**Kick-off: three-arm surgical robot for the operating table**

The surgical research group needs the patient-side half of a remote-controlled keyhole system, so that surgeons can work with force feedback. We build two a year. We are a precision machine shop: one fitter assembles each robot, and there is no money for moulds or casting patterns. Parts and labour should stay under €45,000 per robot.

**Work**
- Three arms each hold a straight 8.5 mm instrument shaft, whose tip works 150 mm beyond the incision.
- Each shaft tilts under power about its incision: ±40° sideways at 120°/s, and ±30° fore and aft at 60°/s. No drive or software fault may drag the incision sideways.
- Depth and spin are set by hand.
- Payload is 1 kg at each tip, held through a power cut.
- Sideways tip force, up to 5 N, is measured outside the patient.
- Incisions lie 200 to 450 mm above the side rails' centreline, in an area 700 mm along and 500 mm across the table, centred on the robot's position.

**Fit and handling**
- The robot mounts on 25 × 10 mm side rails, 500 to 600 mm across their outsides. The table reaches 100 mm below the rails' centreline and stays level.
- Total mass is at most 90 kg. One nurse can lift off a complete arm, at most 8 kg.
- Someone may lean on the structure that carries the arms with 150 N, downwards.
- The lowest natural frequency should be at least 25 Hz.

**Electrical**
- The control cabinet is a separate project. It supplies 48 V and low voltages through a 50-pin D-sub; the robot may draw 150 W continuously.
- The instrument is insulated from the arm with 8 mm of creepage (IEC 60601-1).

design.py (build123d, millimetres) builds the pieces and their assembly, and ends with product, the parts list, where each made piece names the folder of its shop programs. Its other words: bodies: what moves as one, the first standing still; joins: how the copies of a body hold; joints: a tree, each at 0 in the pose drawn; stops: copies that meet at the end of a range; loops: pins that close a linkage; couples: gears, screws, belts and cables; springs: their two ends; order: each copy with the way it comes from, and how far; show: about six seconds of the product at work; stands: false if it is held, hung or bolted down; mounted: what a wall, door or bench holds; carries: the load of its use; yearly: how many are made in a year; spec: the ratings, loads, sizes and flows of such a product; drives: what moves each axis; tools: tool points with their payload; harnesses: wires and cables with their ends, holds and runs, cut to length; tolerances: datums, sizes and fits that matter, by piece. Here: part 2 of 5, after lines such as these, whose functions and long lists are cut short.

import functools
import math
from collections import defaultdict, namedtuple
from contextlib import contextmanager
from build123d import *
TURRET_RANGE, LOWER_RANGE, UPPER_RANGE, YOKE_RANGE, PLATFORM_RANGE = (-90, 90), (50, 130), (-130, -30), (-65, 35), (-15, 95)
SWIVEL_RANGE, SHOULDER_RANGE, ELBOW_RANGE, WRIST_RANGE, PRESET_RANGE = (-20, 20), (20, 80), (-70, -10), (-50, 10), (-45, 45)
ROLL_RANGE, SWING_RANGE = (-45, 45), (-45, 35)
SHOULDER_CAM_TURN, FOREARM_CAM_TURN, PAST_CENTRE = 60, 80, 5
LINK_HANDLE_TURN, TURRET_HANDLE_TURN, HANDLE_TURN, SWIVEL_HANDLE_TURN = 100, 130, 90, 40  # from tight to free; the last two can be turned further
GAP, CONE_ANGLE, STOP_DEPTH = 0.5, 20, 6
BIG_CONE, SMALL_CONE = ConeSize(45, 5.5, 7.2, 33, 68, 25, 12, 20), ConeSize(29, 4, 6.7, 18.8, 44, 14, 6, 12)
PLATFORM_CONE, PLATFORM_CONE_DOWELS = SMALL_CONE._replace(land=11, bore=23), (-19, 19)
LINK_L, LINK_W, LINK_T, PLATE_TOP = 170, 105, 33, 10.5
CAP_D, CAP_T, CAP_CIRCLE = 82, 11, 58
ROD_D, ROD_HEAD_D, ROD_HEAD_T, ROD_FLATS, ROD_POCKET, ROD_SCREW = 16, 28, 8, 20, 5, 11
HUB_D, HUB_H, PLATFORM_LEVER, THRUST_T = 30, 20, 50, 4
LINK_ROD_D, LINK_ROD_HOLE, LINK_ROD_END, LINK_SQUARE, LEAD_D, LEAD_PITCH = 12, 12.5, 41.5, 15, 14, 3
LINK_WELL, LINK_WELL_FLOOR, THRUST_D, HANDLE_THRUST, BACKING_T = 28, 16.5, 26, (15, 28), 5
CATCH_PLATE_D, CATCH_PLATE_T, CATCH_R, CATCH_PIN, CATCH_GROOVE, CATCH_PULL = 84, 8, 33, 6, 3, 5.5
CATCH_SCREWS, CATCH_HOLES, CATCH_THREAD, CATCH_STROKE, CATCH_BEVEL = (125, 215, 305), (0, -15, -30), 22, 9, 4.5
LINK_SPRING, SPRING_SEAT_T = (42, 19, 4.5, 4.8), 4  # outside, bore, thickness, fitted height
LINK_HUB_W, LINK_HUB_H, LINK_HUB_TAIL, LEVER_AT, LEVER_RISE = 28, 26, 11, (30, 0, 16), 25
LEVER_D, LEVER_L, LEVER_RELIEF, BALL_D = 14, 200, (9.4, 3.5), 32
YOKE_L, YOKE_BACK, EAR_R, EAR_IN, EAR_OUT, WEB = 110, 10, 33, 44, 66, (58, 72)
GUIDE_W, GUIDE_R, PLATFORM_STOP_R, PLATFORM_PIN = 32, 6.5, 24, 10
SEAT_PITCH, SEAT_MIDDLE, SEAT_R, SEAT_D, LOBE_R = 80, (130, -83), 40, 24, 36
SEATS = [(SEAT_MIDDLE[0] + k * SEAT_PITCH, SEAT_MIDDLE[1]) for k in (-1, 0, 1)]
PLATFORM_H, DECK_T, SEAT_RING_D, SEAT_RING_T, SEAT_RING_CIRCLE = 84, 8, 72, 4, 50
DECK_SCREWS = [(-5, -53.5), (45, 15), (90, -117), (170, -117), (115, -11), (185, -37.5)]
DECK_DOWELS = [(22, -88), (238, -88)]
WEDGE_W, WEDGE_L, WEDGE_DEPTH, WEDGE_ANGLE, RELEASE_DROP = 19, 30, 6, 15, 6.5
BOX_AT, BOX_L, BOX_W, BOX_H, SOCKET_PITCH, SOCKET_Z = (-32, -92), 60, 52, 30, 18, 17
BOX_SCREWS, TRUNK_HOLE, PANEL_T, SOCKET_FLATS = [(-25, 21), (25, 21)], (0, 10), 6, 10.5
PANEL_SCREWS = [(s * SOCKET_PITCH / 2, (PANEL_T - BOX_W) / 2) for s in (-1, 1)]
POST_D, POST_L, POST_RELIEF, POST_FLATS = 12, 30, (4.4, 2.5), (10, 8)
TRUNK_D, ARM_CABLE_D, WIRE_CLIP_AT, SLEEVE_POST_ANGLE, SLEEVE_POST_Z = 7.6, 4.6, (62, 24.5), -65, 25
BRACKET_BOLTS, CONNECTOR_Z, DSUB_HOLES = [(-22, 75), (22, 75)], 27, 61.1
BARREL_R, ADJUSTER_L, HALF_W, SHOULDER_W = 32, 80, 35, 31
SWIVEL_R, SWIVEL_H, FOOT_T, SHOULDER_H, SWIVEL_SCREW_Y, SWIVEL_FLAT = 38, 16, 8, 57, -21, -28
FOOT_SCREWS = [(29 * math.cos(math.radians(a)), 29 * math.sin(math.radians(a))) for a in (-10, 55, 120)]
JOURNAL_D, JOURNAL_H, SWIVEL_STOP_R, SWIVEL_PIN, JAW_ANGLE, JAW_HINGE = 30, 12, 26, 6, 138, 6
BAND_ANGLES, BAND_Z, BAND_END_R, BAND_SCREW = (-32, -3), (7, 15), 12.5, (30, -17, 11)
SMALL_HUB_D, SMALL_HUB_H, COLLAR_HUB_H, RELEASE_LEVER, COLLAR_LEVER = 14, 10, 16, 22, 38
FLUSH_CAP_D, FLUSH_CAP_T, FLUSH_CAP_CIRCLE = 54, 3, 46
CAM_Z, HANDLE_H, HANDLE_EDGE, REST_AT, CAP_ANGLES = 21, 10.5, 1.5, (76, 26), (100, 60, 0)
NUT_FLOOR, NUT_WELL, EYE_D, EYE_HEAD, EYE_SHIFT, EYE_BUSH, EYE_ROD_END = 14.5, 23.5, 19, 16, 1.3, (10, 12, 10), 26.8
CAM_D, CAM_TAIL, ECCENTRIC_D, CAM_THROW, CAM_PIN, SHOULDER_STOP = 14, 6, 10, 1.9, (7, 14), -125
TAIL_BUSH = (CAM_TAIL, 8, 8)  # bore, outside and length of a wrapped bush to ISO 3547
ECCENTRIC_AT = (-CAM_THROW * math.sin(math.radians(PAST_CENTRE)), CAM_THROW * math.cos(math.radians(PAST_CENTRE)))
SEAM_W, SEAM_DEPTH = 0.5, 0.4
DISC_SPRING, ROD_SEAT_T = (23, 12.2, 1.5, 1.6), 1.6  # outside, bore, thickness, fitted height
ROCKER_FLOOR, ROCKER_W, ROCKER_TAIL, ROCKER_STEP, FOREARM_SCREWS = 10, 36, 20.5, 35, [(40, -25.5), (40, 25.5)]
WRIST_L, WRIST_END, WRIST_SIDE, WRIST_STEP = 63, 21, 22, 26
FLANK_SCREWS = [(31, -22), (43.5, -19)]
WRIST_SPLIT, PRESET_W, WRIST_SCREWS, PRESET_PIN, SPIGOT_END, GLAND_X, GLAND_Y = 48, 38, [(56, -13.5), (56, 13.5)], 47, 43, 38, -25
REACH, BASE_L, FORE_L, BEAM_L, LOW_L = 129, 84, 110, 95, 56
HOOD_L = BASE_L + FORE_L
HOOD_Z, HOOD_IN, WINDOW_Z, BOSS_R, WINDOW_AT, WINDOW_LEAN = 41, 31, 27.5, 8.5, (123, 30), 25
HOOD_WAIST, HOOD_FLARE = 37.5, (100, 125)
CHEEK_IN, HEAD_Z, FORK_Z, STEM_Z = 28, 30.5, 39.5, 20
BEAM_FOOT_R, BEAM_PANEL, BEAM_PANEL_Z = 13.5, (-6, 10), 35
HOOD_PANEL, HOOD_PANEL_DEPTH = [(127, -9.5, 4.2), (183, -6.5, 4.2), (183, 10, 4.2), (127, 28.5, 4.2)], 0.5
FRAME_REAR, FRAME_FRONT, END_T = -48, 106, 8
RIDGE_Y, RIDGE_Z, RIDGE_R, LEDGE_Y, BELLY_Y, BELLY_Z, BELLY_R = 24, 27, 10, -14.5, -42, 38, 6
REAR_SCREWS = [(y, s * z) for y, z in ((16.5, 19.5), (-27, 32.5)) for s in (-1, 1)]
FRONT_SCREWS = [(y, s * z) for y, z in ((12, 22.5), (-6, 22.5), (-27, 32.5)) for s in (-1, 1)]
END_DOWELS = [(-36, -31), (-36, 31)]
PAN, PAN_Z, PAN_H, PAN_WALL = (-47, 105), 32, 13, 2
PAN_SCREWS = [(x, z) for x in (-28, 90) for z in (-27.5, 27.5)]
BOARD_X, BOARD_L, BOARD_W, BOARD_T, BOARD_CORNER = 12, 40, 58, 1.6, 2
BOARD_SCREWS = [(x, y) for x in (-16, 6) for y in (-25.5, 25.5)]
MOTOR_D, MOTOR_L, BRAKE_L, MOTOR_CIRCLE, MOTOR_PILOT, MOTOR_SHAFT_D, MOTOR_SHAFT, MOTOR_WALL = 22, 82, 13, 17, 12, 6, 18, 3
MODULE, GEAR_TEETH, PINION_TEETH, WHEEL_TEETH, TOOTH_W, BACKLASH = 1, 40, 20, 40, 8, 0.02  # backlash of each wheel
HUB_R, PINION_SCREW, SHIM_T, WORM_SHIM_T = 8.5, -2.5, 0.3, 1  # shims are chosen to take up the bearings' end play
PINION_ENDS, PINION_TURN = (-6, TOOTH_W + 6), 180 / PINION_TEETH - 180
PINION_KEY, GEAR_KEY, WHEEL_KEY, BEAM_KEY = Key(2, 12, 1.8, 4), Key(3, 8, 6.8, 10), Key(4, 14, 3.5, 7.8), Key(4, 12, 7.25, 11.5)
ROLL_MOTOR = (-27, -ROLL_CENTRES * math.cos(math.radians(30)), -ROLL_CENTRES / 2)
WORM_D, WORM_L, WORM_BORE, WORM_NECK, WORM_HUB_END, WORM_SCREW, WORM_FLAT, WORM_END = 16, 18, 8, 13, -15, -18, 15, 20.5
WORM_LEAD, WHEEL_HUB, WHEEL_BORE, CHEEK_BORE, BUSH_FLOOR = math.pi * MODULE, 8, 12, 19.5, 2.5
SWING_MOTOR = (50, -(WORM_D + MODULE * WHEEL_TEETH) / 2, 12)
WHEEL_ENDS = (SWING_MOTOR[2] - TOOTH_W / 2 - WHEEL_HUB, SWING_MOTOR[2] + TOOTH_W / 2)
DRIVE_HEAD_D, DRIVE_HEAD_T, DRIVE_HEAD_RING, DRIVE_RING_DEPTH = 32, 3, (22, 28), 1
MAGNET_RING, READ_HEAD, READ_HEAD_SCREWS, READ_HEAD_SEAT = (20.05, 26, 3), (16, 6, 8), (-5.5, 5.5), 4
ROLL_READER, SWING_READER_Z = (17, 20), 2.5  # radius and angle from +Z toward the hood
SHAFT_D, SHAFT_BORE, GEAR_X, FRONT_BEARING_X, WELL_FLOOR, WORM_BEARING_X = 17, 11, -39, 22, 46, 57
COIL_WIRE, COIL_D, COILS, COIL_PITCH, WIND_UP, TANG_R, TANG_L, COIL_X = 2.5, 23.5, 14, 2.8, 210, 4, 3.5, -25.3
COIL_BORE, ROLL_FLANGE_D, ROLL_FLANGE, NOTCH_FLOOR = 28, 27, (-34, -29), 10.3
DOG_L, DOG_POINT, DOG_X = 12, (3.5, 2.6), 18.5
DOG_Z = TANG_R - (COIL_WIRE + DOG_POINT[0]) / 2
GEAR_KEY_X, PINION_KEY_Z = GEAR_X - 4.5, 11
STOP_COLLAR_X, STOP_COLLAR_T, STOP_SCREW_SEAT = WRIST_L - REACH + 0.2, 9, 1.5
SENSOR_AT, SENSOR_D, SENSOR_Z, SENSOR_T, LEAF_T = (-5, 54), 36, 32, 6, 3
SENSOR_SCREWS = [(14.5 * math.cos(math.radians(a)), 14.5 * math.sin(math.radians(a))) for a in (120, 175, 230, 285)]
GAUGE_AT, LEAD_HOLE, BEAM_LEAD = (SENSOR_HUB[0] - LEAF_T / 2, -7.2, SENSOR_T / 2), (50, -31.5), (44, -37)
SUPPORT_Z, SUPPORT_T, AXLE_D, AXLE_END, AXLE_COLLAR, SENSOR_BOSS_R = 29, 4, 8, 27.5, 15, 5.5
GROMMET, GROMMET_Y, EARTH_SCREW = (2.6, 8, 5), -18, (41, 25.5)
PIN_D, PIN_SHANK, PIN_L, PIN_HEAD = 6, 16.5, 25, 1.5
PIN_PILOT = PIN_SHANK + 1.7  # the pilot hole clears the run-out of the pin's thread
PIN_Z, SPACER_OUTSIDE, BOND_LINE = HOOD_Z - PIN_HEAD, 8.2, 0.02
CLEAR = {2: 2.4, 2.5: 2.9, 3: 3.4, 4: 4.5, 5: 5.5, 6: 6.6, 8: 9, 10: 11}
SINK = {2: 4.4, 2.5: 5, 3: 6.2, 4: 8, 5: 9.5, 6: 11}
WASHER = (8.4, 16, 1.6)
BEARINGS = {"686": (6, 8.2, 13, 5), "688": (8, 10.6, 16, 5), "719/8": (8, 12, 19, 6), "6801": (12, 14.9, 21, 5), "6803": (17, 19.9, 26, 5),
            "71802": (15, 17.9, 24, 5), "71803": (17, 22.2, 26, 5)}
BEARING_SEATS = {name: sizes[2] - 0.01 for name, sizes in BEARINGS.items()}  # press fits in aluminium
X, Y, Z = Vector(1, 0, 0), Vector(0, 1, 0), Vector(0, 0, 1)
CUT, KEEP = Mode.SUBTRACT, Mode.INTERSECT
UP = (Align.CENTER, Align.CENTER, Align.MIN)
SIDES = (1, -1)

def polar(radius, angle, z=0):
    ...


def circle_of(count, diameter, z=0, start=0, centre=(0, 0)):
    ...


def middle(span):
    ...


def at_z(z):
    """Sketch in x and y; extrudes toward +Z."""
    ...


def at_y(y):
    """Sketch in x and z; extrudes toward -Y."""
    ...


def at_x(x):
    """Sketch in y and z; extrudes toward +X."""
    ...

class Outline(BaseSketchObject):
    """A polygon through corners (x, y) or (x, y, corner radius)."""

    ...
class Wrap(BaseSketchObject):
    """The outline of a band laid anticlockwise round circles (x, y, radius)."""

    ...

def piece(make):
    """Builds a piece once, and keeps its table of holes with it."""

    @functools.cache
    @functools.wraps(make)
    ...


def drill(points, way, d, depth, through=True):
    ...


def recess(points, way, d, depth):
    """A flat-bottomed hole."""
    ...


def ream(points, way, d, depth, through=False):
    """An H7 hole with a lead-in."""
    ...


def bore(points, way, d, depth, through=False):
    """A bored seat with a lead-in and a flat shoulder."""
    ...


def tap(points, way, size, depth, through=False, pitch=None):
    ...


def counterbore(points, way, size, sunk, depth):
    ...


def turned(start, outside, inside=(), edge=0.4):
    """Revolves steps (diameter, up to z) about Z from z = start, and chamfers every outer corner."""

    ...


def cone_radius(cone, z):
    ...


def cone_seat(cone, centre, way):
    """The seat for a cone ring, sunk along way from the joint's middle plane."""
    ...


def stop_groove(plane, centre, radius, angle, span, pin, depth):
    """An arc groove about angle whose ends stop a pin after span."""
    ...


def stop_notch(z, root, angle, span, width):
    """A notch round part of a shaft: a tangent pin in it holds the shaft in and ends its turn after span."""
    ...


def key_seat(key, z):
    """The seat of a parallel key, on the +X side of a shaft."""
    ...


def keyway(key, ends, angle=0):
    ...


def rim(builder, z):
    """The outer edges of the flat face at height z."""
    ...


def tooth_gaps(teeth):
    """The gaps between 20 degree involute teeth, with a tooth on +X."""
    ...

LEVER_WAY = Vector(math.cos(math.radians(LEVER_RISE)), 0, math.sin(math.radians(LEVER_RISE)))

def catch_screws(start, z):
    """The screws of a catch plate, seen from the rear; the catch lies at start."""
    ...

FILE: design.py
@piece
def make_catch_plate():  # the catch runs in its groove, and drops through a hole when the clamp is tight
    span = (CATCH_HOLES[-1] - 2, LINK_HANDLE_TURN)
    with BuildPart() as plate:
        turned(0, [(CATCH_PLATE_D, CATCH_PLATE_T)])
        drill([Z * CATCH_PLATE_T], -Z, LINK_SQUARE - 0.1, CATCH_PLATE_T)
        Box(LINK_SQUARE, LINK_SQUARE, CATCH_PLATE_T, align=UP, mode=CUT)
        stop_groove(at_z(CATCH_PLATE_T), (0, 0), CATCH_R, middle(span), span, CATCH_PIN, -CATCH_GROOVE)
        drill([polar(CATCH_R, angle, CATCH_PLATE_T - CATCH_GROOVE) for angle in CATCH_HOLES], -Z, CATCH_PIN + 0.3, CATCH_PLATE_T - CATCH_GROOVE)
        counterbore(catch_screws(0, CATCH_PLATE_T), -Z, 5, 5, CATCH_PLATE_T)
    return plate.part


@piece
def make_spring_seat():  # its rim centres the needles
    lip = SPRING_SEAT_T + THRUST_T - 0.5
    with BuildPart() as seat:
        turned(-3, [(LINK_SPRING[1] - 0.3, 0), (HANDLE_THRUST[1] + 4, lip)], [(LEAD_D + 0.2, SPRING_SEAT_T), (HANDLE_THRUST[1] + 0.3, lip)], edge=0.3)
    return seat.part


@piece
def make_backing_washer(stock=0):  # hardened and ground; spreads the lock nut's load over the whole race of the needles
    with BuildPart() as washer:
        turned(-stock, [(THRUST_D, BACKING_T + stock)], [(LINK_ROD_D + 0.2, BACKING_T + stock)], edge=0.3 + stock)
    return washer.part


@piece
def make_handle_hub():  # the nut of a link clamp
    half, (x, _, z) = LINK_HUB_W / 2, LEVER_AT
    slope = math.tan(math.radians(LEVER_RISE))
    with BuildPart() as hub:
        with BuildSketch(Plane.XZ):
            Outline((-CATCH_R - half, 0, 1), (x + 9 * slope, 0, 1), (x + 9 * slope, z - 9), (x - (LINK_HUB_H - z) * slope, LINK_HUB_H, 1), (-half, LINK_HUB_H, 4),
                    (-half, LINK_HUB_TAIL, 6.5), (-CATCH_R - half, LINK_HUB_TAIL, 2))
        extrude(amount=half, both=True)
        tap([Z * LINK_HUB_H], -Z, LEAD_D, LINK_HUB_H, through=True, pitch=LEAD_PITCH)
        tap([(-CATCH_R, 0, LINK_HUB_TAIL)], -Z, 12, LINK_HUB_TAIL, through=True, pitch=1.5)
        tap([LEVER_AT], -LEVER_WAY, 12, 15.5)
    return hub.part


def lever_handle(hub_d, height, lever, width, thick, edge, thread):
    with BuildPart() as handle:
        with BuildSketch(at_z(height - thick)):
            Wrap((0, 0, hub_d / 2), (lever, 0, width / 2))
        extrude(amount=thick)
        Cylinder(hub_d / 2, height - thick, align=UP)
        fillet(rim(handle, height), edge)
        tap([(0, 0, 0)], Z, thread, height, through=True)
    return handle.part


@piece
def make_link_handle():
    with BuildPart() as handle:
        turned(-13, [(12, -LEVER_RELIEF[1]), (LEVER_RELIEF[0], 0), (LEVER_D, LEVER_L), (8, LEVER_L + 14)])
    return handle.part


@piece
def make_platform_handle():
    return lever_handle(HUB_D, HUB_H, PLATFORM_LEVER, 14, 8, 2, 12)


@piece
def make_collar_handle():
    return lever_handle(SMALL_HUB_D, COLLAR_HUB_H, COLLAR_LEVER, 8, 5, 1.5, 6)


@piece
def make_release_handle():
    return lever_handle(SMALL_HUB_D, SMALL_HUB_H, RELEASE_LEVER, 8, 5, 1.5, 6)


@piece
def make_joint_cap():
    with BuildPart() as cap:
        with BuildSketch(Plane.XZ):
            Outline((0, 0), (CAP_D / 2, 0), (CAP_D / 2, CAP_T, 7), (0, CAP_T))
        revolve(axis=Axis.Z)
        recess([(0, 0, 0)], Z, 24, LINK_ROD_END - LINK_T + 1)  # room for the lock nut
        counterbore(circle_of(3, CAP_CIRCLE, CAP_T), -Z, 3, 3, CAP_T)
    return cap.part


@piece
def make_rod_housing():
    height = EAR_OUT + 2 - PLATFORM_H / 2
    with BuildPart() as housing:
        with BuildSketch():
            RectangleRounded(GUIDE_W - 0.1, GUIDE_W - 0.1, GUIDE_R + 0.5)
        extrude(amount=height)
        ream([Z * height], -Z, ROD_D, height, through=True)
    return housing.part


@piece
def make_platform_cone():  # stands on the yoke's lower ear, on two dowels
    cone, foot = PLATFORM_CONE, GAP + PLATFORM_H / 2 - EAR_IN
    waist = cone_radius(cone, GAP)
    with BuildPart() as ring:
        with BuildSketch(Plane.XZ):
            Outline((cone.bore / 2, foot), (waist, foot), (waist, GAP), (cone_radius(cone, cone.height), cone.height), (cone.bore / 2, cone.height))
        revolve(axis=Axis.Z)
        ream([(0, y, cone.height) for y in PLATFORM_CONE_DOWELS], -Z, 8, cone.height - foot, through=True)
    return ring.part


SLEEVE_POST, SLEEVE_POST_WAY = Vector(SEATS[2]) + polar(SEAT_R - 1, SLEEVE_POST_ANGLE, SLEEVE_POST_Z), polar(1, SLEEVE_POST_ANGLE)


def platform_plan():
    return Wrap((0, 0, LOBE_R), (*SEATS[0], SEAT_R), (*SEATS[2], SEAT_R))


@piece
def make_platform():
    half = PLATFORM_H / 2 - DECK_T
    with BuildPart() as platform:
        with BuildSketch():
            platform_plan()
            Outline((20, 18, 8.5), (20, -20, 19), (-16, -20, 8.5), (8, -64, 8.5), (238, -64, 8.5), mode=CUT)
            with Locations(SEAT_MIDDLE), Locations((0, -6.5)), GridLocations(SEAT_PITCH, 0, 2, 1):
                RectangleRounded(44, 43, 8.5, mode=CUT)
        extrude(amount=half, both=True)
        ream([(x, y, half) for x, y in SEATS], -Z, SEAT_D, 2 * half, through=True)
        ream([Z * half], -Z, ROD_D, 2 * half, through=True)
        recess([SLEEVE_POST + SLEEVE_POST_WAY], -SLEEVE_POST_WAY, POST_D + 1, 1)
        tap([SLEEVE_POST], -SLEEVE_POST_WAY, 6, 12)
        ream([(x, y, -half) for x, y in DECK_DOWELS], Z, 6, 8.5)
        for s in SIDES:
            tap([(x, y, s * half) for x, y in DECK_SCREWS], Z * -s, 4, 10)
    return platform.part


@piece
def make_top_deck():
    with BuildPart() as deck:
        with BuildSketch() as plan:
            platform_plan()
            left, rear, front = BOX_AT[0] - BOX_L / 2, BOX_AT[1] + BOX_W / 2, SEATS[0][1] - SEAT_R  # shelf for the junction box
            Outline((left, front, 4), (SEATS[0][0], front), (SEATS[0][0], rear), (left, rear, 4))
            fillet(plan.vertices().sort_by_distance((0, rear, 0))[0], 8.5)
        extrude(amount=DECK_T)
        drill([(x, y, DECK_T) for x, y in SEATS], -Z, SEAT_D + 0.5, DECK_T)
        drill([Z * DECK_T], -Z, ROD_D + 0.5, DECK_T)
        ream([(x, y + SWIVEL_STOP_R, DECK_T) for x, y in SEATS], -Z, SWIVEL_PIN, DECK_T, through=True)
        stop_groove(at_z(DECK_T), (0, 0), PLATFORM_STOP_R, 180 - middle(PLATFORM_RANGE), PLATFORM_RANGE, PLATFORM_PIN, -5)
        counterbore([(x, y, DECK_T) for x, y in DECK_SCREWS], -Z, 4, 4.2, DECK_T)
        drill([Vector(BOX_AT) + (x, y, DECK_T) for x, y in BOX_SCREWS + PANEL_SCREWS], -Z, CLEAR[3], DECK_T)
        tap([Vector(BOX_AT) + (*TRUNK_HOLE, DECK_T)], -Z, 16, DECK_T, through=True, pitch=1.5)
    return deck.part


def wedge_inset(depth):
    """How far each flank of the wedge has closed in, so deep in the bottom deck."""
    return depth * math.tan(math.radians(WEDGE_ANGLE))


def wedge_slot(depth):
    inset = wedge_inset(depth)
    with BuildSketch(at_z(DECK_T - depth), mode=Mode.PRIVATE) as slot:
        RectangleRounded(WEDGE_W - 2 * inset, WEDGE_L - 2 * inset, 5.2 - inset)
    return slot.sketch.face()


@piece
def make_bottom_deck():
    mouth, throat = wedge_slot(0), wedge_slot(WEDGE_DEPTH + 0.5)
    slot = Solid.make_loft([throat.outer_wire(), mouth.outer_wire()], ruled=True) + Solid.extrude(throat, Z * -DECK_T)
    with BuildPart() as deck:
        with BuildSketch():
            platform_plan()
        extrude(amount=DECK_T)
        with Locations(*SEATS):
            add(slot, mode=CUT)
        cone_seat(PLATFORM_CONE, (0, 0, -GAP), Z)
        drill([(0, 0, 0)], Z, ROD_D + 0.5, DECK_T)
        counterbore([(x, y, 0) for x, y in DECK_SCREWS], Z, 4, 4.2, DECK_T)
        ream([(x, y, 0) for x, y in DECK_DOWELS], Z, 6, DECK_T, through=True)
        tap([p for seat in SEATS for p in circle_of(2, SEAT_RING_CIRCLE, 0, 90, seat)], Z, 3, DECK_T, through=True)
    return deck.part


@piece
def make_seat_ring():
    with BuildPart() as ring:
        turned(0, [(SEAT_RING_D, SEAT_RING_T)], edge=0.8)
        drill([Z * SEAT_RING_T], -Z, CLEAR[6], SEAT_RING_T)
        counterbore(circle_of(2, SEAT_RING_CIRCLE, SEAT_RING_T, 90), -Z, 3, 2, SEAT_RING_T)
    return ring.part


@piece
def make_junction_box():  # goes over the sockets once they are soldered
    with BuildPart() as box:
        with BuildSketch():
            x, front = BOX_L / 2, PANEL_T + 0.2 - BOX_W / 2
            Outline((-x, front), (x, front), (x, BOX_W / 2, 3), (-x, BOX_W / 2, 3))
        extrude(amount=BOX_H)
        with BuildSketch():
            x, rear = BOX_L / 2 - 2, BOX_W / 2 - 2
            Outline((-x, -BOX_W), (x, -BOX_W), (x, rear - 7, 3.2), (x - 7, rear - 7, 3), (x - 7, rear, 3.2), (7 - x, rear, 3.2), (7 - x, rear - 7, 3), (-x, rear - 7, 3.2))
        extrude(amount=BOX_H - 2.5, mode=CUT)
        tap([(x, y, 0) for x, y in BOX_SCREWS], Z, 3, 9)
    return box.part


@piece
def make_socket_panel():  # flatted holes for size 1B sockets
    with BuildPart() as panel:
        with BuildSketch(at_y(PANEL_T - BOX_W / 2)):
            Outline((-BOX_L / 2, 0), (BOX_L / 2, 0), (BOX_L / 2, BOX_H), (-BOX_L / 2, BOX_H))
        extrude(amount=PANEL_T)
        with BuildSketch(at_y(PANEL_T - BOX_W / 2)), Locations((0, SOCKET_Z)):
            with GridLocations(SOCKET_PITCH, 0, 3, 1):
                Circle(6.1)
            Rectangle(BOX_L, SOCKET_FLATS + 0.15, mode=KEEP)
        extrude(amount=PANEL_T, mode=CUT)
        tap([(x, y, 0) for x, y in PANEL_SCREWS], Z, 3, 9)
    return panel.part


@piece
def make_cable_post():
    with BuildPart() as post:
        turned(-10, [(6, -POST_RELIEF[1]), (POST_RELIEF[0], 0), (POST_D, POST_L)], edge=0.6)
        with Locations(Z * POST_L), GridLocations(0, POST_FLATS[0] + 4, 1, 2):
            Box(POST_D, 4, 2 * POST_FLATS[1], mode=CUT)
        tap([Z * POST_L], -Z, 4, 10)
    return post.part


@piece
def make_connector_bracket():
    with BuildPart() as bracket:
        with BuildSketch(Plane.YZ):
            Outline((-12, 0), (12, 0), (12, 5), (-8, 5), (-8, 40), (-12, 40))
        extrude(amount=40, both=True)
        with BuildSketch(at_y(0)), Locations((0, CONNECTOR_Z)):  # panel cut-out for a 50-pin D-sub
            RectangleRounded(56, 14, 2.2)
        extrude(amount=12, mode=CUT)
        drill([(x, 3, 5) for x, _ in BRACKET_BOLTS], -Z, CLEAR[6], 5)
        tap([(s * DSUB_HOLES / 2, -12, CONNECTOR_Z) for s in SIDES], Y, 3, 4, through=True)
    return bracket.part


# ================================================================ Adjuster
PIN_END = DECK_T - WEDGE_DEPTH - PLATFORM_H


@piece
def make_coupling_pin():  # only its wedge bears along the axis
    tip = WEDGE_W / 2 - wedge_inset(WEDGE_DEPTH)
    with BuildPart() as pin:
        turned(PIN_END, [(SEAT_D - 0.04, 0.4), (JOURNAL_D - 0.04, JOURNAL_H + 0.4), (JOURNAL_D + 5, SWIVEL_H - 0.5)], edge=0.6)
        with BuildSketch(Plane.YZ):
            for s in SIDES:
                Outline((s * tip, PIN_END), (s * SEAT_D, PIN_END), (s * (tip + wedge_inset(SEAT_D)), PIN_END + SEAT_D))
        extrude(amount=SEAT_D, both=True, mode=CUT)
        recess([Z * PIN_END], Z, 12, RELEASE_DROP + 1.7)
        tap([Z * (PIN_END + RELEASE_DROP + 1.7)], Z, 6, 10)
    return pin.part


def handle_notch(side):
    """Room for the handle that squeezes the swivel collar."""
    return [(SWIVEL_FLAT, side * 10, 3.2), (SWIVEL_FLAT, side * 45), (-45, side * 45), (-45, side * 10)]


@piece
def make_swivel_collar():
    with BuildPart() as collar:
        with BuildSketch():
            Circle(SWIVEL_R)
            Outline(*handle_notch(-1), mode=CUT)
            with Locations((0, -SWIVEL_R)):
                Rectangle(3.5, 2 * SWIVEL_R, mode=CUT)
            with PolarLocations(SWIVEL_R - JAW_HINGE - 10, 1, JAW_ANGLE):  # leaves a hinge for the jaw
                SlotOverall(20, 3.5, mode=CUT)
        extrude(amount=SWIVEL_H)
        recess([Z * SWIVEL_H], -Z, JOURNAL_D + 6, SWIVEL_H - JOURNAL_H)
        bore([Z * JOURNAL_H], -Z, JOURNAL_D, JOURNAL_H, through=True)
        drill([(SWIVEL_FLAT, SWIVEL_SCREW_Y, SWIVEL_H / 2)], X, CLEAR[6], -SWIVEL_FLAT - 1.75)
        tap([(1.75, SWIVEL_SCREW_Y, SWIVEL_H / 2)], X, 6, 18)
        with BuildSketch(at_z(BAND_Z[0])):
            SlotArc(Edge.make_circle(SWIVEL_R - SEAM_DEPTH + BAND_END_R, start_angle=BAND_ANGLES[0], end_angle=BAND_ANGLES[1]), 2 * BAND_END_R)
        extrude(amount=BAND_Z[1] - BAND_Z[0], dir=Z, mode=CUT)
        recess([(SWIVEL_R, *BAND_SCREW[1:])], -X, SINK[3], SWIVEL_R - BAND_SCREW[0])
        tap([BAND_SCREW], -X, 3, 6)
        counterbore([(x, y, 0) for x, y in FOOT_SCREWS], Z, 5, 7, SWIVEL_H)
        stop_groove(Plane.XY, (0, 0), SWIVEL_STOP_R, 180, SWIVEL_RANGE, SWIVEL_PIN, 4.5)
    return collar.part


def nut_well(x, face, floor, start, across=NUT_WELL):
    """The room for a lock nut, and the recess and screws of the flush cap over it."""
    s = math.copysign(1, face)
    under = face - s * FLUSH_CAP_T
    with Locations((x, 0, face)):
        Cylinder(FLUSH_CAP_D / 2 + 0.2, 2 * FLUSH_CAP_T, mode=CUT)
    recess([(x, 0, under)], Z * -s, across, abs(under) - floor)
    tap(circle_of(3, FLUSH_CAP_CIRCLE, under, start, (x, 0)), Z * -s, 2, 5.5)


def cam_holes(x, z, top, side):
    """The journal of a cam shaft that crosses the eye of a pull rod, and the seat of its tail's bush."""
    mouth = EYE_D / 2 - 2
    ream([(x, top, z)], -Y, CAM_D, top - 4, through=True)
    ream([(x, -mouth, z)], -Y, TAIL_BUSH[1], side - mouth, through=side == top)


@piece
def make_shoulder():
    sole = SWIVEL_H - SHOULDER_H
    with BuildPart() as shoulder:
        with BuildSketch(at_z(GAP)) as side:
            Wrap((0, 0, BARREL_R), (-19, sole + FOOT_T, 0), (19, sole + FOOT_T, 0))
            with Locations((0, sole + FOOT_T / 2)):
                Rectangle(2 * SWIVEL_R, FOOT_T)
            fillet([v for v in side.vertices() if abs(abs(v.X) - 19) < 0.01], 5.2)
        extrude(amount=SHOULDER_W - GAP)
        with BuildSketch(at_y(sole + FOOT_T + 6)):
            Circle(2 * SWIVEL_R)
            Circle(SWIVEL_R, mode=CUT)
        extrude(amount=FOOT_T + 6, mode=CUT)
        with BuildSketch(at_y(sole + FOOT_T)):
            Circle(SWIVEL_R)
        extrude(amount=FOOT_T)
        with BuildSketch(at_y(sole + FOOT_T)):
            Outline(*handle_notch(1))
        extrude(amount=FOOT_T, mode=CUT)
        cone_seat(SMALL_CONE, (0, 0, 0), Z)
        nut_well(0, SHOULDER_W, NUT_FLOOR, CAP_ANGLES[0])
        drill([Z * NUT_FLOOR], -Z, 11, NUT_FLOOR - GAP)
        ream([polar(SMALL_CONE.stop_r, middle(SHOULDER_RANGE) + SHOULDER_STOP, GAP)], Z, SMALL_CONE.pin, SMALL_CONE.pin_end - GAP)
        tap([(x, sole, -y) for x, y in FOOT_SCREWS], Y, 5, FOOT_T, through=True)
    return shoulder.part


@piece
def make_upper_arm():
    with BuildPart() as arm:
        with BuildSketch(at_z(-HALF_W)):
            Wrap((0, 0, BARREL_R), (ADJUSTER_L, 0, BARREL_R))
        extrude(amount=HALF_W - GAP)
        fillet(rim(arm, -HALF_W), 1.5)
        for x in (0, ADJUSTER_L):
            cone_seat(SMALL_CONE, (x, 0, 0), -Z)
            stop_groove(at_z(-GAP), (x, 0), SMALL_CONE.stop_r, -90 if x else SHOULDER_STOP, ELBOW_RANGE if x else SHOULDER_RANGE, SMALL_CONE.pin, -STOP_DEPTH)
        with BuildSketch(at_z(-CAM_Z)):
            Wrap((0, 0, BARREL_R + 1), (ADJUSTER_L, 0, BARREL_R + 1))
            Wrap((0, 0, BARREL_R - SEAM_DEPTH), (ADJUSTER_L, 0, BARREL_R - SEAM_DEPTH), mode=CUT)
        extrude(amount=-SEAM_W, mode=CUT)
        cam_x = -ECCENTRIC_AT[0]
        recess([(EYE_SHIFT, 0, -GAP)], -Z, EYE_D, CAM_Z + 12 - GAP)
        cam_holes(cam_x, -CAM_Z, BARREL_R, ROCKER_W / 2)
        ream([(cam_x - CAM_PIN[0], CAM_PIN[1], -GAP)], -Z, 3, CAM_Z + 9 - GAP)
        drill([(cam_x - CAM_PIN[0], CAM_PIN[1], -HALF_W)], Z, 2, HALF_W - CAM_Z - 9)  # for a punch, to drive the pin out
        tap([(ADJUSTER_L, 0, -GAP)], -Z, 8, 21)
        tap([(REST_AT[0], BARREL_R, -REST_AT[1])], -Y, 4, 7.5)
    return arm.part


@piece
def make_forearm():
    with BuildPart() as arm:
        with BuildSketch(at_z(GAP)):
            Wrap((0, 0, BARREL_R), (ADJUSTER_L, 0, BARREL_R))
        extrude(amount=CAM_Z - GAP)
        for x in (0, ADJUSTER_L):
            cone_seat(SMALL_CONE, (x, 0, 0), Z)
            drill([(x, 0, GAP)], Z, 12.5 if x else 8.5, ROCKER_FLOOR - GAP)
        with BuildSketch(at_z(ROCKER_FLOOR)), Locations((ADJUSTER_L / 2, 0)):  # room for the rocker
            RectangleRounded(ADJUSTER_L + 31, ROCKER_W + 3, 6.5)
        extrude(amount=CAM_Z, mode=CUT)
        with Locations((ADJUSTER_L, BARREL_R, CAM_Z)):
            Box(CAM_D + 1, BARREL_R, CAM_D + 1.5, mode=CUT)
        stop_groove(at_z(GAP), (ADJUSTER_L, 0), SMALL_CONE.stop_r, -90, WRIST_RANGE, SMALL_CONE.pin, STOP_DEPTH)
        ream([polar(SMALL_CONE.stop_r, -90 - middle(ELBOW_RANGE), GAP)], Z, SMALL_CONE.pin, ROCKER_FLOOR - GAP, through=True)
        counterbore([(x, y, GAP) for x, y in FOREARM_SCREWS], Z, 4, 4.2, CAM_Z - GAP)
    return arm.part


@piece
def make_forearm_cover():
    with BuildPart() as cover:
        with BuildSketch(at_z(CAM_Z)):
            Wrap((0, 0, BARREL_R), (ADJUSTER_L, 0, BARREL_R))
        extrude(amount=HALF_W - CAM_Z)
        fillet(rim(cover, HALF_W), 1.5)
        with BuildSketch(at_z(CAM_Z)):  # room for the rocker
            half = ROCKER_W / 2 + 1.5
            Outline((29, -half, 6.5), (ADJUSTER_L + 15.5, -half, 6.5), (ADJUSTER_L + 15.5, half, 6.5), (29, half, 6.5))
        extrude(amount=12, mode=CUT)
        with Locations((ADJUSTER_L, BARREL_R, CAM_Z)):
            Box(CAM_D + 1, BARREL_R, CAM_D + 1.5, mode=CUT)
        nut_well(0, HALF_W, CAM_Z, CAP_ANGLES[1], 26)
        tap([(x, y, CAM_Z) for x, y in FOREARM_SCREWS], Z, 4, 10)
        tap([(ADJUSTER_L - REST_AT[0], BARREL_R, REST_AT[1])], -Y, 4, 7.5)
    return cover.part


@piece
def make_rocker():  # shares one cam's pull between elbow and wrist
    low, top, mid = ROCKER_FLOOR + 1, CAM_Z + 10, ADJUSTER_L / 2
    with BuildPart() as rocker:
        with BuildSketch(Plane.XZ):
            Outline((-14, low), (mid - 1.5, low), (mid - 1.5, ROCKER_FLOOR), (mid + 1.5, ROCKER_FLOOR), (mid + 1.5, low), (ADJUSTER_L + 14, low), (ADJUSTER_L + 14, top), (ROCKER_STEP, top), (ROCKER_STEP, ROCKER_TAIL, 4.2), (-14, ROCKER_TAIL))
        extrude(amount=ROCKER_W / 2, both=True)
        with BuildSketch(), Locations((mid, 0)):
            RectangleRounded(ADJUSTER_L + 28, ROCKER_W, 6)
        extrude(amount=top, mode=KEEP)
        drill([Z * low], Z, 8.4, ROCKER_TAIL - low)
        cam_x = ADJUSTER_L + ECCENTRIC_AT[0]
        drill([(ADJUSTER_L - EYE_SHIFT, 0, top)], -Z, EYE_D, top - low)
        cam_holes(cam_x, CAM_Z, ROCKER_W / 2, ROCKER_W / 2)
        ream([(cam_x + CAM_PIN[0], CAM_PIN[1], top)], -Z, 3, top - low, through=True)
    return rocker.part


@piece
def make_eye_rod():  # rides on the eccentric and leans with it, like a connecting rod
    with BuildPart() as rod:
        turned(-EYE_ROD_END, [(8, 2 - NUT_FLOOR), (9, CAM_Z - 7.5), (EYE_HEAD, CAM_Z + 11.3)])
        ream([(0, EYE_HEAD / 2, CAM_Z + ECCENTRIC_AT[1] - 0.02)], -Y, EYE_BUSH[1], EYE_HEAD, through=True)
    return rod.part


@piece
def make_rod_seat():  # centres an eye rod in its disc spring
    with BuildPart() as seat:
        turned(-1.2, [(DISC_SPRING[1] - 0.2, 0), (WASHER[1], ROD_SEAT_T)], [(WASHER[0], ROD_SEAT_T)], edge=0.2)
    return seat.part


def cam_shaft(turn):  # the rotating wedge: its eccentric lifts toward +Y in a PTFE bush, and stops past dead centre; 87 N at the handle's tip
    start = 2.5 - EYE_D / 2
    with BuildPart() as shaft:
        turned(1 - ROCKER_W / 2, [(CAM_TAIL - 0.04, start), (CAM_D - 0.04, BARREL_R + GAP), (7.98, BARREL_R + HANDLE_H - 1.5)])
        with BuildSketch(at_z(start)):
            Circle(CAM_D)
            with Locations(ECCENTRIC_AT):
                Circle(ECCENTRIC_D / 2 - 0.02, mode=CUT)
        extrude(amount=EYE_D / 2 - start, mode=CUT)
        stop_notch(CAM_PIN[1], CAM_PIN[0] - 1.53, 180, (0, turn), 3.2)
        ream([(0, 4, BARREL_R + 5)], -Y, 3, 8, through=True)
    return shaft.part


@piece
def make_shoulder_cam():  # lets go by 0.8 mm, of which spring, rod and cones take 0.62
    return cam_shaft(SHOULDER_CAM_TURN)


@piece
def make_forearm_cam():  # lets go by 1.4 mm, of which spring, rods, rocker and cones take 0.94
    return cam_shaft(FOREARM_CAM_TURN)


@piece
def make_clamp_handle():
    with BuildPart() as handle:
        with BuildSketch(at_z(2.5)):
            Wrap((0, 0, 10), (29, 63, 79), (REST_AT[0], REST_AT[1] - CAM_Z, 4.5), (39, 64.5, -65))
        extrude(amount=HANDLE_H - 2.5)
        Cylinder(10, 2.5, align=UP)
        fillet(rim(handle, HANDLE_H), HANDLE_EDGE)
        bore([(0, 0, 0)], Z, 8, HANDLE_H - 1.5)
        drill([Z * (HANDLE_H - 1.5)], Z, 5, 1.5)
        ream([(0, 10, 4.5)], -Y, 3, 23, through=True)
    return handle.part


@piece
def make_flush_cap():
    with BuildPart() as cap:
        turned(0, [(FLUSH_CAP_D, FLUSH_CAP_T)], edge=0.3)
        counterbore(circle_of(3, FLUSH_CAP_CIRCLE, FLUSH_CAP_T), -Z, 2, 1.8, FLUSH_CAP_T)
    return cap.part


@piece
def make_wrist():
    with BuildPart() as wrist:
        with BuildSketch(at_z(-HALF_W)):
            Wrap((0, 0, BARREL_R), (WRIST_L - 1, 1 - WRIST_END, 1), (WRIST_L - 1, WRIST_END - 1, 1))
        extrude(amount=HALF_W + WRIST_SIDE)
        with BuildSketch(at_z(-GAP)):  # room for the forearm, up to its sharpest bend
            far = polar(ADJUSTER_L, 180 - WRIST_RANGE[0] + 2)
            Wrap((0, 0, BARREL_R + GAP), (far.X, far.Y, BARREL_R + GAP))
            with Locations((WRIST_STEP - ADJUSTER_L / 2, 0)):
                Rectangle(ADJUSTER_L, ADJUSTER_L)
        extrude(amount=HALF_W, mode=CUT)
        with BuildSketch(Plane.XZ):
            Outline((BARREL_R - 2, -HALF_W), (WRIST_L, -HALF_W), (WRIST_L, -WRIST_SIDE))
        extrude(amount=BARREL_R, both=True, mode=CUT)
        with BuildSketch(at_y(0)), Locations((WRIST_L, 0)):  # pocket for the preset clamp
            RectangleRounded(2 * (WRIST_L - WRIST_SPLIT), PRESET_W + GAP, 5.3)
        extrude(amount=BARREL_R, mode=CUT)
        cone_seat(SMALL_CONE, (0, 0, 0), -Z)
        nut_well(0, -HALF_W, NUT_FLOOR, CAP_ANGLES[2])
        drill([Z * -NUT_FLOOR], Z, 11, NUT_FLOOR - GAP)
        ream([polar(SMALL_CONE.stop_r, -90 - middle(WRIST_RANGE), -GAP)], -Z, SMALL_CONE.pin, SMALL_CONE.pin_end - GAP)
        bore([X * WRIST_L], -X, SHAFT_D, WRIST_L - SPIGOT_END)
        recess([X * SPIGOT_END], -X, SHAFT_BORE, SPIGOT_END - GLAND_X + 4)
        recess([(GLAND_X, -BARREL_R, 0)], Y, 18, BARREL_R + GLAND_Y)
        tap([(GLAND_X, GLAND_Y, 0)], Y, 12, 9, pitch=1.5)
        drill([(GLAND_X, GLAND_Y + 13, 0)], Y, 8, -GLAND_Y - 13)
        ream([(PRESET_PIN, SHAFT_D / 2, WRIST_SIDE)], -Z, 3, 30)
        recess([(PRESET_PIN, SHAFT_D / 2, -30)], Z, 6, 3.5)  # for a punch, to drive the pin out
        drill([(PRESET_PIN, SHAFT_D / 2, -26.5)], Z, 2.5, 18)
        tap([(x, 0, z) for x, z in WRIST_SCREWS], Y, 4, 11)
        recess([(x, y, WRIST_SIDE) for x, y in FLANK_SCREWS], -Z, SINK[3], 3)
        tap([(x, y, WRIST_SIDE - 3) for x, y in FLANK_SCREWS], -Z, 3, 6)
    return wrist.part


@piece
def make_preset_clamp():
    with BuildPart() as clamp:
        with BuildSketch(at_y(-GAP)):
            Outline((WRIST_SPLIT + GAP, -PRESET_W / 2, 5), (WRIST_L, -PRESET_W / 2), (WRIST_L, PRESET_W / 2), (WRIST_SPLIT + GAP, PRESET_W / 2, 5))
        extrude(amount=WRIST_END - GAP)
        with BuildSketch(at_x(WRIST_SPLIT)):
            Circle(SHAFT_D / 2)
        extrude(amount=WRIST_L, mode=CUT)
        counterbore([(x, -WRIST_END, z) for x, z in WRIST_SCREWS], Y, 4, 5, WRIST_END - GAP)
    return clamp.part

# ================================================================ Manipulator
def frame_section():
    return Outline((RIDGE_Y, -RIDGE_Z, RIDGE_R), (RIDGE_Y, RIDGE_Z, RIDGE_R), (LEDGE_Y, RIDGE_Z), (LEDGE_Y, BELLY_Z, RIDGE_R), (BELLY_Y, BELLY_Z, BELLY_R),
                   (BELLY_Y, -BELLY_Z, BELLY_R), (LEDGE_Y, -BELLY_Z, RIDGE_R), (LEDGE_Y, -RIDGE_Z))


def bearing_seats(x, y, face, inner, head=PIN_Z):
    """Seats for two pivot bearings, sunk from the outer faces of a fork."""
    floor = head - BEARINGS["686"][3] - 0.1
    for s in SIDES:
        bore([(x, y, s * face)], Z * -s, BEARINGS["686"][2] + BOND_LINE, face - floor)
        drill([(x, y, s * floor)], Z * -s, 11, floor - inner)


def pin_holes(x, y, face, depth=8.5, through=False, head=PIN_Z):
    """Pilots and threads for two pivot pins, in the piece that lies inside the fork."""
    shoulder = head - PIN_PILOT
    for s in SIDES:
        ream([(x, y, s * face)], Z * -s, PIN_D, face - shoulder)
        tap([(x, y, s * shoulder)], Z * -s, 5, depth, through)


def motor_screws(x, motor):
    return [(x, motor[1] + p.X, motor[2] + p.Y) for p in circle_of(3, MOTOR_CIRCLE)]


# The read heads of the two joint encoders stand on the floor of the gear chamber and on the front plate
ROLL_READ_HEAD = Rot(-ROLL_READER[1], 0, 0) * Plane((ROLL_MOTOR[0] - MOTOR_WALL, 0, ROLL_READER[0]), x_dir=-Y, z_dir=-X).location
SWING_READ_HEAD = Plane(Z * SWING_READER_Z, x_dir=-Y, z_dir=-X).location


def read_head_screws(place):
    return [(place * Pos(x, 0, 0)).position for x in READ_HEAD_SCREWS]


@piece
def make_motor_frame():
    (roll_x, roll_y, roll_z), (swing_x, swing_y, swing_z) = ROLL_MOTOR, SWING_MOTOR
    gear_floor, wheel_floor = roll_x - MOTOR_WALL, WORM_BEARING_X + 5
    with BuildPart() as frame:
        with BuildSketch(at_x(FRAME_REAR)):
            frame_section()
        extrude(amount=FRAME_FRONT - FRAME_REAR)
        with BuildSketch(at_x(FRAME_REAR)):  # roll gear chamber
            Circle(22)
            with Locations((roll_y, roll_z)):
                Circle(12.5)
        extrude(amount=gear_floor - FRAME_REAR, mode=CUT)
        recess([X * gear_floor], X, COIL_BORE, FRONT_BEARING_X - gear_floor)
        tap([(DOG_X, RIDGE_Y, DOG_Z)], -Y, 5, RIDGE_Y - COIL_BORE / 2 + 0.6, through=True)
        bore([X * FRONT_BEARING_X], X, BEARINGS["71803"][2] + BOND_LINE, 5)
        recess([X * (FRONT_BEARING_X + 5)], X, 23, 30)
        with BuildSketch(at_x(wheel_floor)):  # worm wheel chamber
            Outline((swing_y, -1, 6.3), (22, -1, 6.3), (22, 19.5, 6.3), (swing_y, 19.5, 6.3))
        extrude(amount=FRAME_FRONT, mode=CUT)
        with BuildSketch(at_x(WELL_FLOOR)):  # wire well
            Outline((roll_y, -20, 6.5), (8, -20, 6.5), (8, -3.5, 6.5), (roll_y, -3.5, 6.5))
        extrude(amount=FRAME_FRONT, mode=CUT)
        recess([(FRAME_FRONT, roll_y, roll_z)], -X, MOTOR_D + 0.5, FRAME_FRONT - roll_x)
        ream([(gear_floor, roll_y, roll_z)], X, MOTOR_PILOT, MOTOR_WALL, through=True)
        drill(motor_screws(gear_floor, ROLL_MOTOR), X, CLEAR[2.5], MOTOR_WALL)
        recess([(FRAME_REAR, swing_y, swing_z)], X, MOTOR_D + 0.5, swing_x - FRAME_REAR)
        recess([(FRAME_FRONT, swing_y, swing_z)], -X, 25, FRAME_FRONT - wheel_floor)
        bore([(wheel_floor, swing_y, swing_z)], -X, BEARING_SEATS["71802"], 5)
        recess([(WORM_BEARING_X, swing_y, swing_z)], -X, 22, WORM_BEARING_X - swing_x - MOTOR_WALL)
        ream([(swing_x + MOTOR_WALL, swing_y, swing_z)], -X, MOTOR_PILOT, MOTOR_WALL, through=True)
        drill(motor_screws(swing_x + MOTOR_WALL, SWING_MOTOR), -X, CLEAR[2.5], MOTOR_WALL)
        for s, name, passage, depth in ((1, "6803", 23, 2.5), (-1, "6801", 18, 21)):
            bore([(BASE_L, 0, s * RIDGE_Z)], Z * -s, BEARING_SEATS[name], 5)
            drill([(BASE_L, 0, s * (RIDGE_Z - 5))], Z * -s, passage, depth)
        pin_holes(0, 0, RIDGE_Z, through=True)
        with BuildSketch(at_y(-26)):  # windows for the leads
            Outline((44, -29, 4.2), (84, -29, 4.2), (84, -4, 4.2), (44, -4, 4.2))
            Outline((92, -10, 4.2), (103, -10, 4.2), (103, 7, 4.2), (92, 7, 4.2))
            Outline((-42, 5, 4.2), (-18, 5, 4.2), (-18, 19, 4.2), (-42, 19, 4.2))
        extrude(amount=20, mode=CUT)
        with BuildSketch(at_y(BELLY_Y + 1)), Locations((BOARD_X, 0)):  # relief under the board
            RectangleRounded(BOARD_L + 8, 44, 4.2)
        extrude(amount=1, mode=CUT)
        recess([(LEAD_HOLE[0], LEDGE_Y, LEAD_HOLE[1])], -Y, 8, 20)
        drill([(GEAR_X - PINION_SCREW, BELLY_Y, roll_z - polar(14, PINION_TURN).Y), (BASE_L + WORM_SCREW, BELLY_Y, swing_z)], Y, 7, 5)  # key holes for the set screws
        for x, way, screws in ((FRAME_REAR, X, REAR_SCREWS), (FRAME_FRONT, -X, FRONT_SCREWS)):
            tap([(x, y, z) for y, z in screws], way, 3, 7)
            ream([(x, y, z) for y, z in END_DOWELS], way, 3, 6)
        tap([(x, BELLY_Y, z) for x, z in PAN_SCREWS], Y, 3, 6.5)
        tap([(BOARD_X + x, BELLY_Y, z) for x, z in BOARD_SCREWS], Y, 2.5, 5.2)
        tap([(x, BELLY_Y, z) for x, z in (WIRE_CLIP_AT, EARTH_SCREW)], Y, 2.5, 5.2)
        tap(read_head_screws(ROLL_READ_HEAD), X, 2, 4.8)
    return frame.part


def dowel_seats(way, depth=4.5):
    """A hole and a slot, which locate an end plate on the frame's two dowels."""
    hole, slot = END_DOWELS
    ream([(0, *hole)], way, 3, depth)
    with BuildSketch(Plane.YZ, mode=Mode.PRIVATE) as seat, Locations(slot):
        SlotOverall(4.5, 3.03, rotation=90)
    extrude(seat.sketch, depth, dir=way, mode=CUT)


@piece
def make_rear_plate():
    with BuildPart() as plate:
        with BuildSketch(at_x(-END_T)):
            frame_section()
        extrude(amount=END_T)
        with BuildSketch(at_x(-2 * END_T)), Locations(*REAR_SCREWS[:2]):  # roll stop lugs
            RectangleRounded(9, 9, 2)
        extrude(amount=END_T)
        bore([(0, 0, 0)], -X, BEARING_SEATS["71803"], 5)
        drill([X * -5], -X, 23, END_T - 5)
        bore([(0, *ROLL_MOTOR[1:])], -X, BEARING_SEATS["6801"], 5)
        recess([(-5, *ROLL_MOTOR[1:])], -X, 18, 1)
        counterbore([(-2 * END_T, y, z) for y, z in REAR_SCREWS[:2]], X, 3, END_T + 4, 2 * END_T)
        counterbore([(-END_T, y, z) for y, z in REAR_SCREWS[2:]], X, 3, 4, END_T)
        dowel_seats(-X)
    return plate.part


@piece
def make_front_plate():
    with BuildPart() as plate:
        with BuildSketch(Plane.YZ):
            frame_section()
        extrude(amount=END_T)
        floor = BASE_L + WORM_END + WORM_SHIM_T + BEARINGS["719/8"][3] - FRAME_FRONT
        bore([(0, *SWING_MOTOR[1:])], X, BEARING_SEATS["719/8"], floor)
        recess([(floor, *SWING_MOTOR[1:])], X, 15, 0.8)
        tap(read_head_screws(SWING_READ_HEAD), X, 2, 4.8)
        counterbore([(END_T, y, z) for y, z in FRONT_SCREWS], -X, 3, 4, END_T)
        dowel_seats(X)
    return plate.part


@piece
def make_belly_cover():
    with BuildPart() as cover:
        with BuildSketch(), Locations((middle(PAN), 0)):
            RectangleRounded(PAN[1] - PAN[0], 2 * PAN_Z, 7)
        extrude(amount=PAN_H)
        fillet(rim(cover, PAN_H), 3)
        with BuildSketch() as room:
            with Locations((middle(PAN), 0)):
                RectangleRounded(PAN[1] - PAN[0] - 2 * PAN_WALL, 2 * (PAN_Z - PAN_WALL), 5)
            with Locations(*PAN_SCREWS):
                Circle(4.5, mode=CUT)
            fillet([v for v in room.vertices() if abs(abs(v.Y) - PAN_Z + PAN_WALL) < 0.01 and min(abs(v.X - x) for x, _ in PAN_SCREWS) < 5], 3.2)
        extrude(amount=PAN_H - PAN_WALL, mode=CUT)
        counterbore([(x, y, PAN_H) for x, y in PAN_SCREWS], -Z, 3, 8.5, PAN_H)
        drill([(PAN[1] - PAN_WALL - 2.5, -12, PAN_H)], -Z, 2.5, PAN_WALL)  # drain
    return cover.part


@piece
def make_roll_shaft():
    rear = SPIGOT_END - REACH
    with BuildPart() as shaft:
        turned(rear, [(SHAFT_D - 0.03, FRAME_REAR - 6), (SHAFT_D - BOND_LINE, GEAR_X + SHIM_T), (20, ROLL_FLANGE[0]), (ROLL_FLANGE_D, ROLL_FLANGE[1]), (20, FRONT_BEARING_X),
                      (SHAFT_D, FRONT_BEARING_X + 5)], [(SHAFT_BORE, FRONT_BEARING_X + 5)])
        stop_notch(PRESET_PIN - REACH, SHAFT_D / 2 - 1.53, 0, PRESET_RANGE, 3.2)
        key_seat(GEAR_KEY, GEAR_KEY_X)
        with Locations((NOTCH_FLOOR, COIL_WIRE / 2 - TANG_R, middle(ROLL_FLANGE))):  # for the spring's tang
            Box(5, COIL_WIRE + 0.5, 6, align=(Align.MIN, Align.MAX, Align.CENTER), mode=CUT)
        recess([(SHAFT_D / 2, 0, STOP_COLLAR_X + STOP_COLLAR_T / 2)], -X, 4.2, STOP_SCREW_SEAT)
    return shaft.part


@piece
def make_roll_spring():
    length, half = COILS * COIL_PITCH, COIL_WIRE / 2
    with BuildPart() as spring:
        turned(-half - 0.1, [(COIL_D + COIL_WIRE + 0.1, length + half + 0.1)], [(COIL_D - COIL_WIRE - 0.1, length + half + 0.1)], edge=0.6)
        for s, z in zip(SIDES, (length, 0)):
            with BuildLine(at_x(COIL_D / 2)):
                FilletPolyline((-s * 0.1, z), (s * TANG_R, z), (s * TANG_R, z + s * (TANG_R + TANG_L)), radius=TANG_R)
            with BuildSketch(Plane((COIL_D / 2, -s * 0.1, z), z_dir=Y)):
                Circle(half)
            sweep()
    return spring.part


@piece
def make_stop_collar():
    with BuildPart() as collar:
        with BuildSketch() as plan:
            a, b = polar(60, 110), polar(60, 250)
            Outline((0, 0), (a.X, a.Y), (-60, 0), (b.X, b.Y))
            Circle(25, mode=KEEP)
            Circle(16)
            fillet([v for v in plan.vertices() if v.X < 0 and math.hypot(v.X, v.Y) < 17], 3.2)
        extrude(amount=STOP_COLLAR_T)
        ream([Z * STOP_COLLAR_T], -Z, SHAFT_D, STOP_COLLAR_T, through=True)
        tap([(16, 0, STOP_COLLAR_T / 2)], -X, 4, 8, through=True)
    return collar.part


@piece
def make_roll_gear():
    with BuildPart() as gear:
        turned(-TOOTH_W - 1, [(22, -TOOTH_W), (MODULE * (GEAR_TEETH + 2), 0)], [(SHAFT_D, 0)], edge=0.3)
        extrude(tooth_gaps(GEAR_TEETH), -TOOTH_W, mode=CUT)
        keyway(GEAR_KEY, (-TOOTH_W - 1, 0))
    return gear.part


@piece
def make_roll_pinion():  # keyed to the gearbox's shaft; the set screw bears on the key
    with BuildPart() as pinion:
        turned(PINION_ENDS[0], [(2 * HUB_R, 0), (MODULE * (PINION_TEETH + 2), TOOTH_W), (14.5, TOOTH_W + 1), (BEARINGS["6801"][0] - BOND_LINE, PINION_ENDS[1])], edge=0.3)
        extrude(tooth_gaps(PINION_TEETH), TOOTH_W, mode=CUT)
        ream([Z * PINION_ENDS[0]], Z, MOTOR_SHAFT_D, PINION_ENDS[1] - PINION_ENDS[0], through=True)
        keyway(PINION_KEY, PINION_ENDS)
        tap([(HUB_R, 0, PINION_SCREW)], -X, 4, 6.4, through=True)
    return pinion.part


@piece
def make_worm_shaft():
    rear = WORM_BEARING_X - BASE_L
    with BuildPart() as shaft:
        turned(rear, [(BEARINGS["71802"][0] - BOND_LINE, rear + 5 + WORM_SHIM_T), (2 * HUB_R, WORM_HUB_END), (WORM_NECK, -WORM_L / 2), (WORM_BORE - BOND_LINE, WORM_END + 6.5)], edge=0.3)
        ream([Z * rear], Z, MOTOR_SHAFT_D, 12.5)
        tap([(HUB_R, 0, WORM_SCREW)], -X, 4, 6.4, through=True)
        with Locations((WORM_BORE / 2, 0, WORM_FLAT)):
            Box(1, WORM_BORE, 6, mode=CUT)
    return shaft.part


@piece
def make_drive_shaft():  # wheel and beam are keyed and bonded to it; its screw draws bush, bearing, spacer and wheel against its shoulder
    head, end = HOOD_Z + DRIVE_HEAD_T, BUSH_FLOOR + 0.8 - HOOD_Z
    with BuildPart() as shaft:
        seats = [(WHEEL_BORE, WHEEL_ENDS[1]), (BEARINGS["6803"][0], RIDGE_Z), (CHEEK_BORE, HOOD_Z)]
        turned(end, [(d - BOND_LINE, z) for d, z in seats] + [(DRIVE_HEAD_D, head)], [(0, head - 5), (12, head - 1.5), (16, head)])
        with BuildSketch(at_z(head)):
            Circle(DRIVE_HEAD_RING[1] / 2)
            Circle(DRIVE_HEAD_RING[0] / 2, mode=CUT)
        extrude(amount=-DRIVE_RING_DEPTH, mode=CUT)
        tap([Z * end], Z, 5, 11)
        key_seat(WHEEL_KEY, middle(WHEEL_ENDS))
        key_seat(BEAM_KEY, middle((CHEEK_IN, HOOD_Z)))
    return shaft.part


@piece
def make_wheel_spacer():  # the shim between it and the wheel sets the shaft's end play
    start, end = 5 - RIDGE_Z, WHEEL_ENDS[0] - SHIM_T
    with BuildPart() as spacer:
        turned(start, [(14.8, start + 2), (17, end)], [(WHEEL_BORE + 0.1, end)], edge=0.3)
    return spacer.part


@piece
def make_shaft_bush():
    with BuildPart() as bush:
        turned(RIDGE_Z, [(14.5, CHEEK_IN), (15.98, HOOD_Z)], edge=0.3)
        bore([Z * RIDGE_Z], Z, 12, HOOD_Z - RIDGE_Z - BUSH_FLOOR)
        drill([Z * HOOD_Z], -Z, CLEAR[5], BUSH_FLOOR)
    return bush.part


@piece
def make_front_beam():
    apex = BEAM_L - 13
    rear = Vector(0, apex) + polar(41, 180 + SWING_RANGE[1])
    front = Vector(0, apex) + polar(25, SWING_RANGE[0] - 6)
    with BuildPart() as beam:
        foot = [(rear.X, rear.Y, 0), (-26.5, 28, 0), (0, 0, BEAM_FOOT_R), (front.X, front.Y, 0)]
        with BuildSketch():
            Wrap(*foot, (0, apex, 0))
        extrude(amount=HOOD_Z, both=True)
        with BuildSketch():
            Wrap(*foot, (0, BEAM_L, 9))
        extrude(amount=HEAD_Z, both=True)
        with BuildSketch(Plane.YZ):
            Outline((-20, -CHEEK_IN), (77, -CHEEK_IN, 5.2), (77, CHEEK_IN, 5.2), (-20, CHEEK_IN))
        extrude(amount=BASE_L, both=True, mode=CUT)
        bore([(*SENSOR_AT, HOOD_Z)], -Z, SENSOR_D, HOOD_Z - SENSOR_Z)
        drill([(SENSOR_AT[0] + 2.5, SENSOR_AT[1] + 0.5, SENSOR_Z)], -Z, 22, SENSOR_Z - CHEEK_IN)
        tap([Vector(SENSOR_AT) + (x, y, SENSOR_Z) for x, y in SENSOR_SCREWS], -Z, 2.5, SENSOR_Z - CHEEK_IN, through=True)
        bore([(*SENSOR_AT, -HOOD_Z)], Z, SENSOR_D, HOOD_Z - SUPPORT_Z)
        recess([(*SENSOR_AT, -SUPPORT_Z)], Z, SENSOR_D - 3, SUPPORT_Z - CHEEK_IN + 1)
        recess([(-32, *BEAM_LEAD)], X, 4, 15)
        ream([Z * HOOD_Z], -Z, CHEEK_BORE, HOOD_Z - CHEEK_IN, through=True)
        keyway(BEAM_KEY, (CHEEK_IN, HOOD_Z), 90)
        ream([Z * -HOOD_Z], Z, 16, HOOD_Z - CHEEK_IN, through=True)
        with BuildSketch(at_x(BEAM_FOOT_R - HOOD_PANEL_DEPTH)):
            Outline((BEAM_PANEL[0], 0), (BEAM_PANEL[1], 0), (BEAM_PANEL[1], BEAM_PANEL_Z, 2.2), (BEAM_PANEL[0], BEAM_PANEL_Z))
        extrude(amount=5, mode=CUT)
        pin_holes(0, BEAM_L, HEAD_Z, head=HOOD_WAIST)
    return beam.part


@piece
def make_rear_beam():
    with BuildPart() as beam:
        with BuildSketch():
            Wrap((0, 0, 9), (0, BEAM_L, 9))
        extrude(amount=HOOD_Z, both=True)
        with BuildSketch(Plane.YZ):
            for s in SIDES:
                Outline((46, s * HOOD_Z), (75, s * HEAD_Z, 20), (2 * BEAM_L, s * HEAD_Z), (2 * BEAM_L, s * 2 * HOOD_Z))
            Outline((-20, -CHEEK_IN), (46, -CHEEK_IN, 8.5), (46, CHEEK_IN, 8.5), (-20, CHEEK_IN))
        extrude(amount=20, both=True, mode=CUT)
        with BuildSketch(at_x(-9)), Locations((69, 0)):
            RectangleRounded(32, 52, 8.5)
        extrude(amount=15, mode=CUT)
        bearing_seats(0, 0, HOOD_Z, CHEEK_IN)
        pin_holes(0, BEAM_L, HEAD_Z, head=HOOD_WAIST)
    return beam.part


@piece
def make_hood():
    with BuildPart() as hood:
        with BuildSketch():
            Wrap((0, 0, BOSS_R), (92, -BOSS_R - 40, -40), (129, 28, 40), (HOOD_L, 0, BOSS_R), (90, -9, 50), (-2, 13, 2))
        extrude(amount=HOOD_Z, both=True)
        with BuildSketch(Plane.XZ):  # it is narrower behind its legs
            for s in SIDES:
                Outline((-20, s * HOOD_WAIST), (HOOD_FLARE[0], s * HOOD_WAIST, 60), (HOOD_FLARE[1], s * HOOD_Z), (-20, s * 2 * HOOD_Z))
        extrude(amount=BEAM_L, both=True, mode=CUT)
        lean = polar(1, WINDOW_LEAN)
        with BuildSketch(Plane((*WINDOW_AT, 0), x_dir=lean, z_dir=Z.cross(lean))):
            Outline((0, -WINDOW_Z, 10.5), (HOOD_L, -WINDOW_Z), (HOOD_L, WINDOW_Z), (0, WINDOW_Z, 10.5))
        extrude(amount=HOOD_L, both=True, mode=CUT)
        for start, stop, roof in ((-30, 121, 10.5), (26, 121, 20), (56, 108, 29)):  # hollowed in steps
            with BuildSketch(at_y(roof)), Locations((middle((start, stop)), 0)):
                RectangleRounded(stop - start, 2 * HOOD_IN, 6.5)
            extrude(amount=BEAM_L, mode=CUT)
        with BuildSketch(at_z(-HOOD_Z)):
            Outline(*HOOD_PANEL)
        extrude(amount=HOOD_PANEL_DEPTH, mode=CUT)
        for x in (0, BASE_L):
            bearing_seats(x, 0, HOOD_WAIST, HOOD_IN, HOOD_WAIST)
        bearing_seats(HOOD_L, 0, HOOD_Z, WINDOW_Z)
    return hood.part
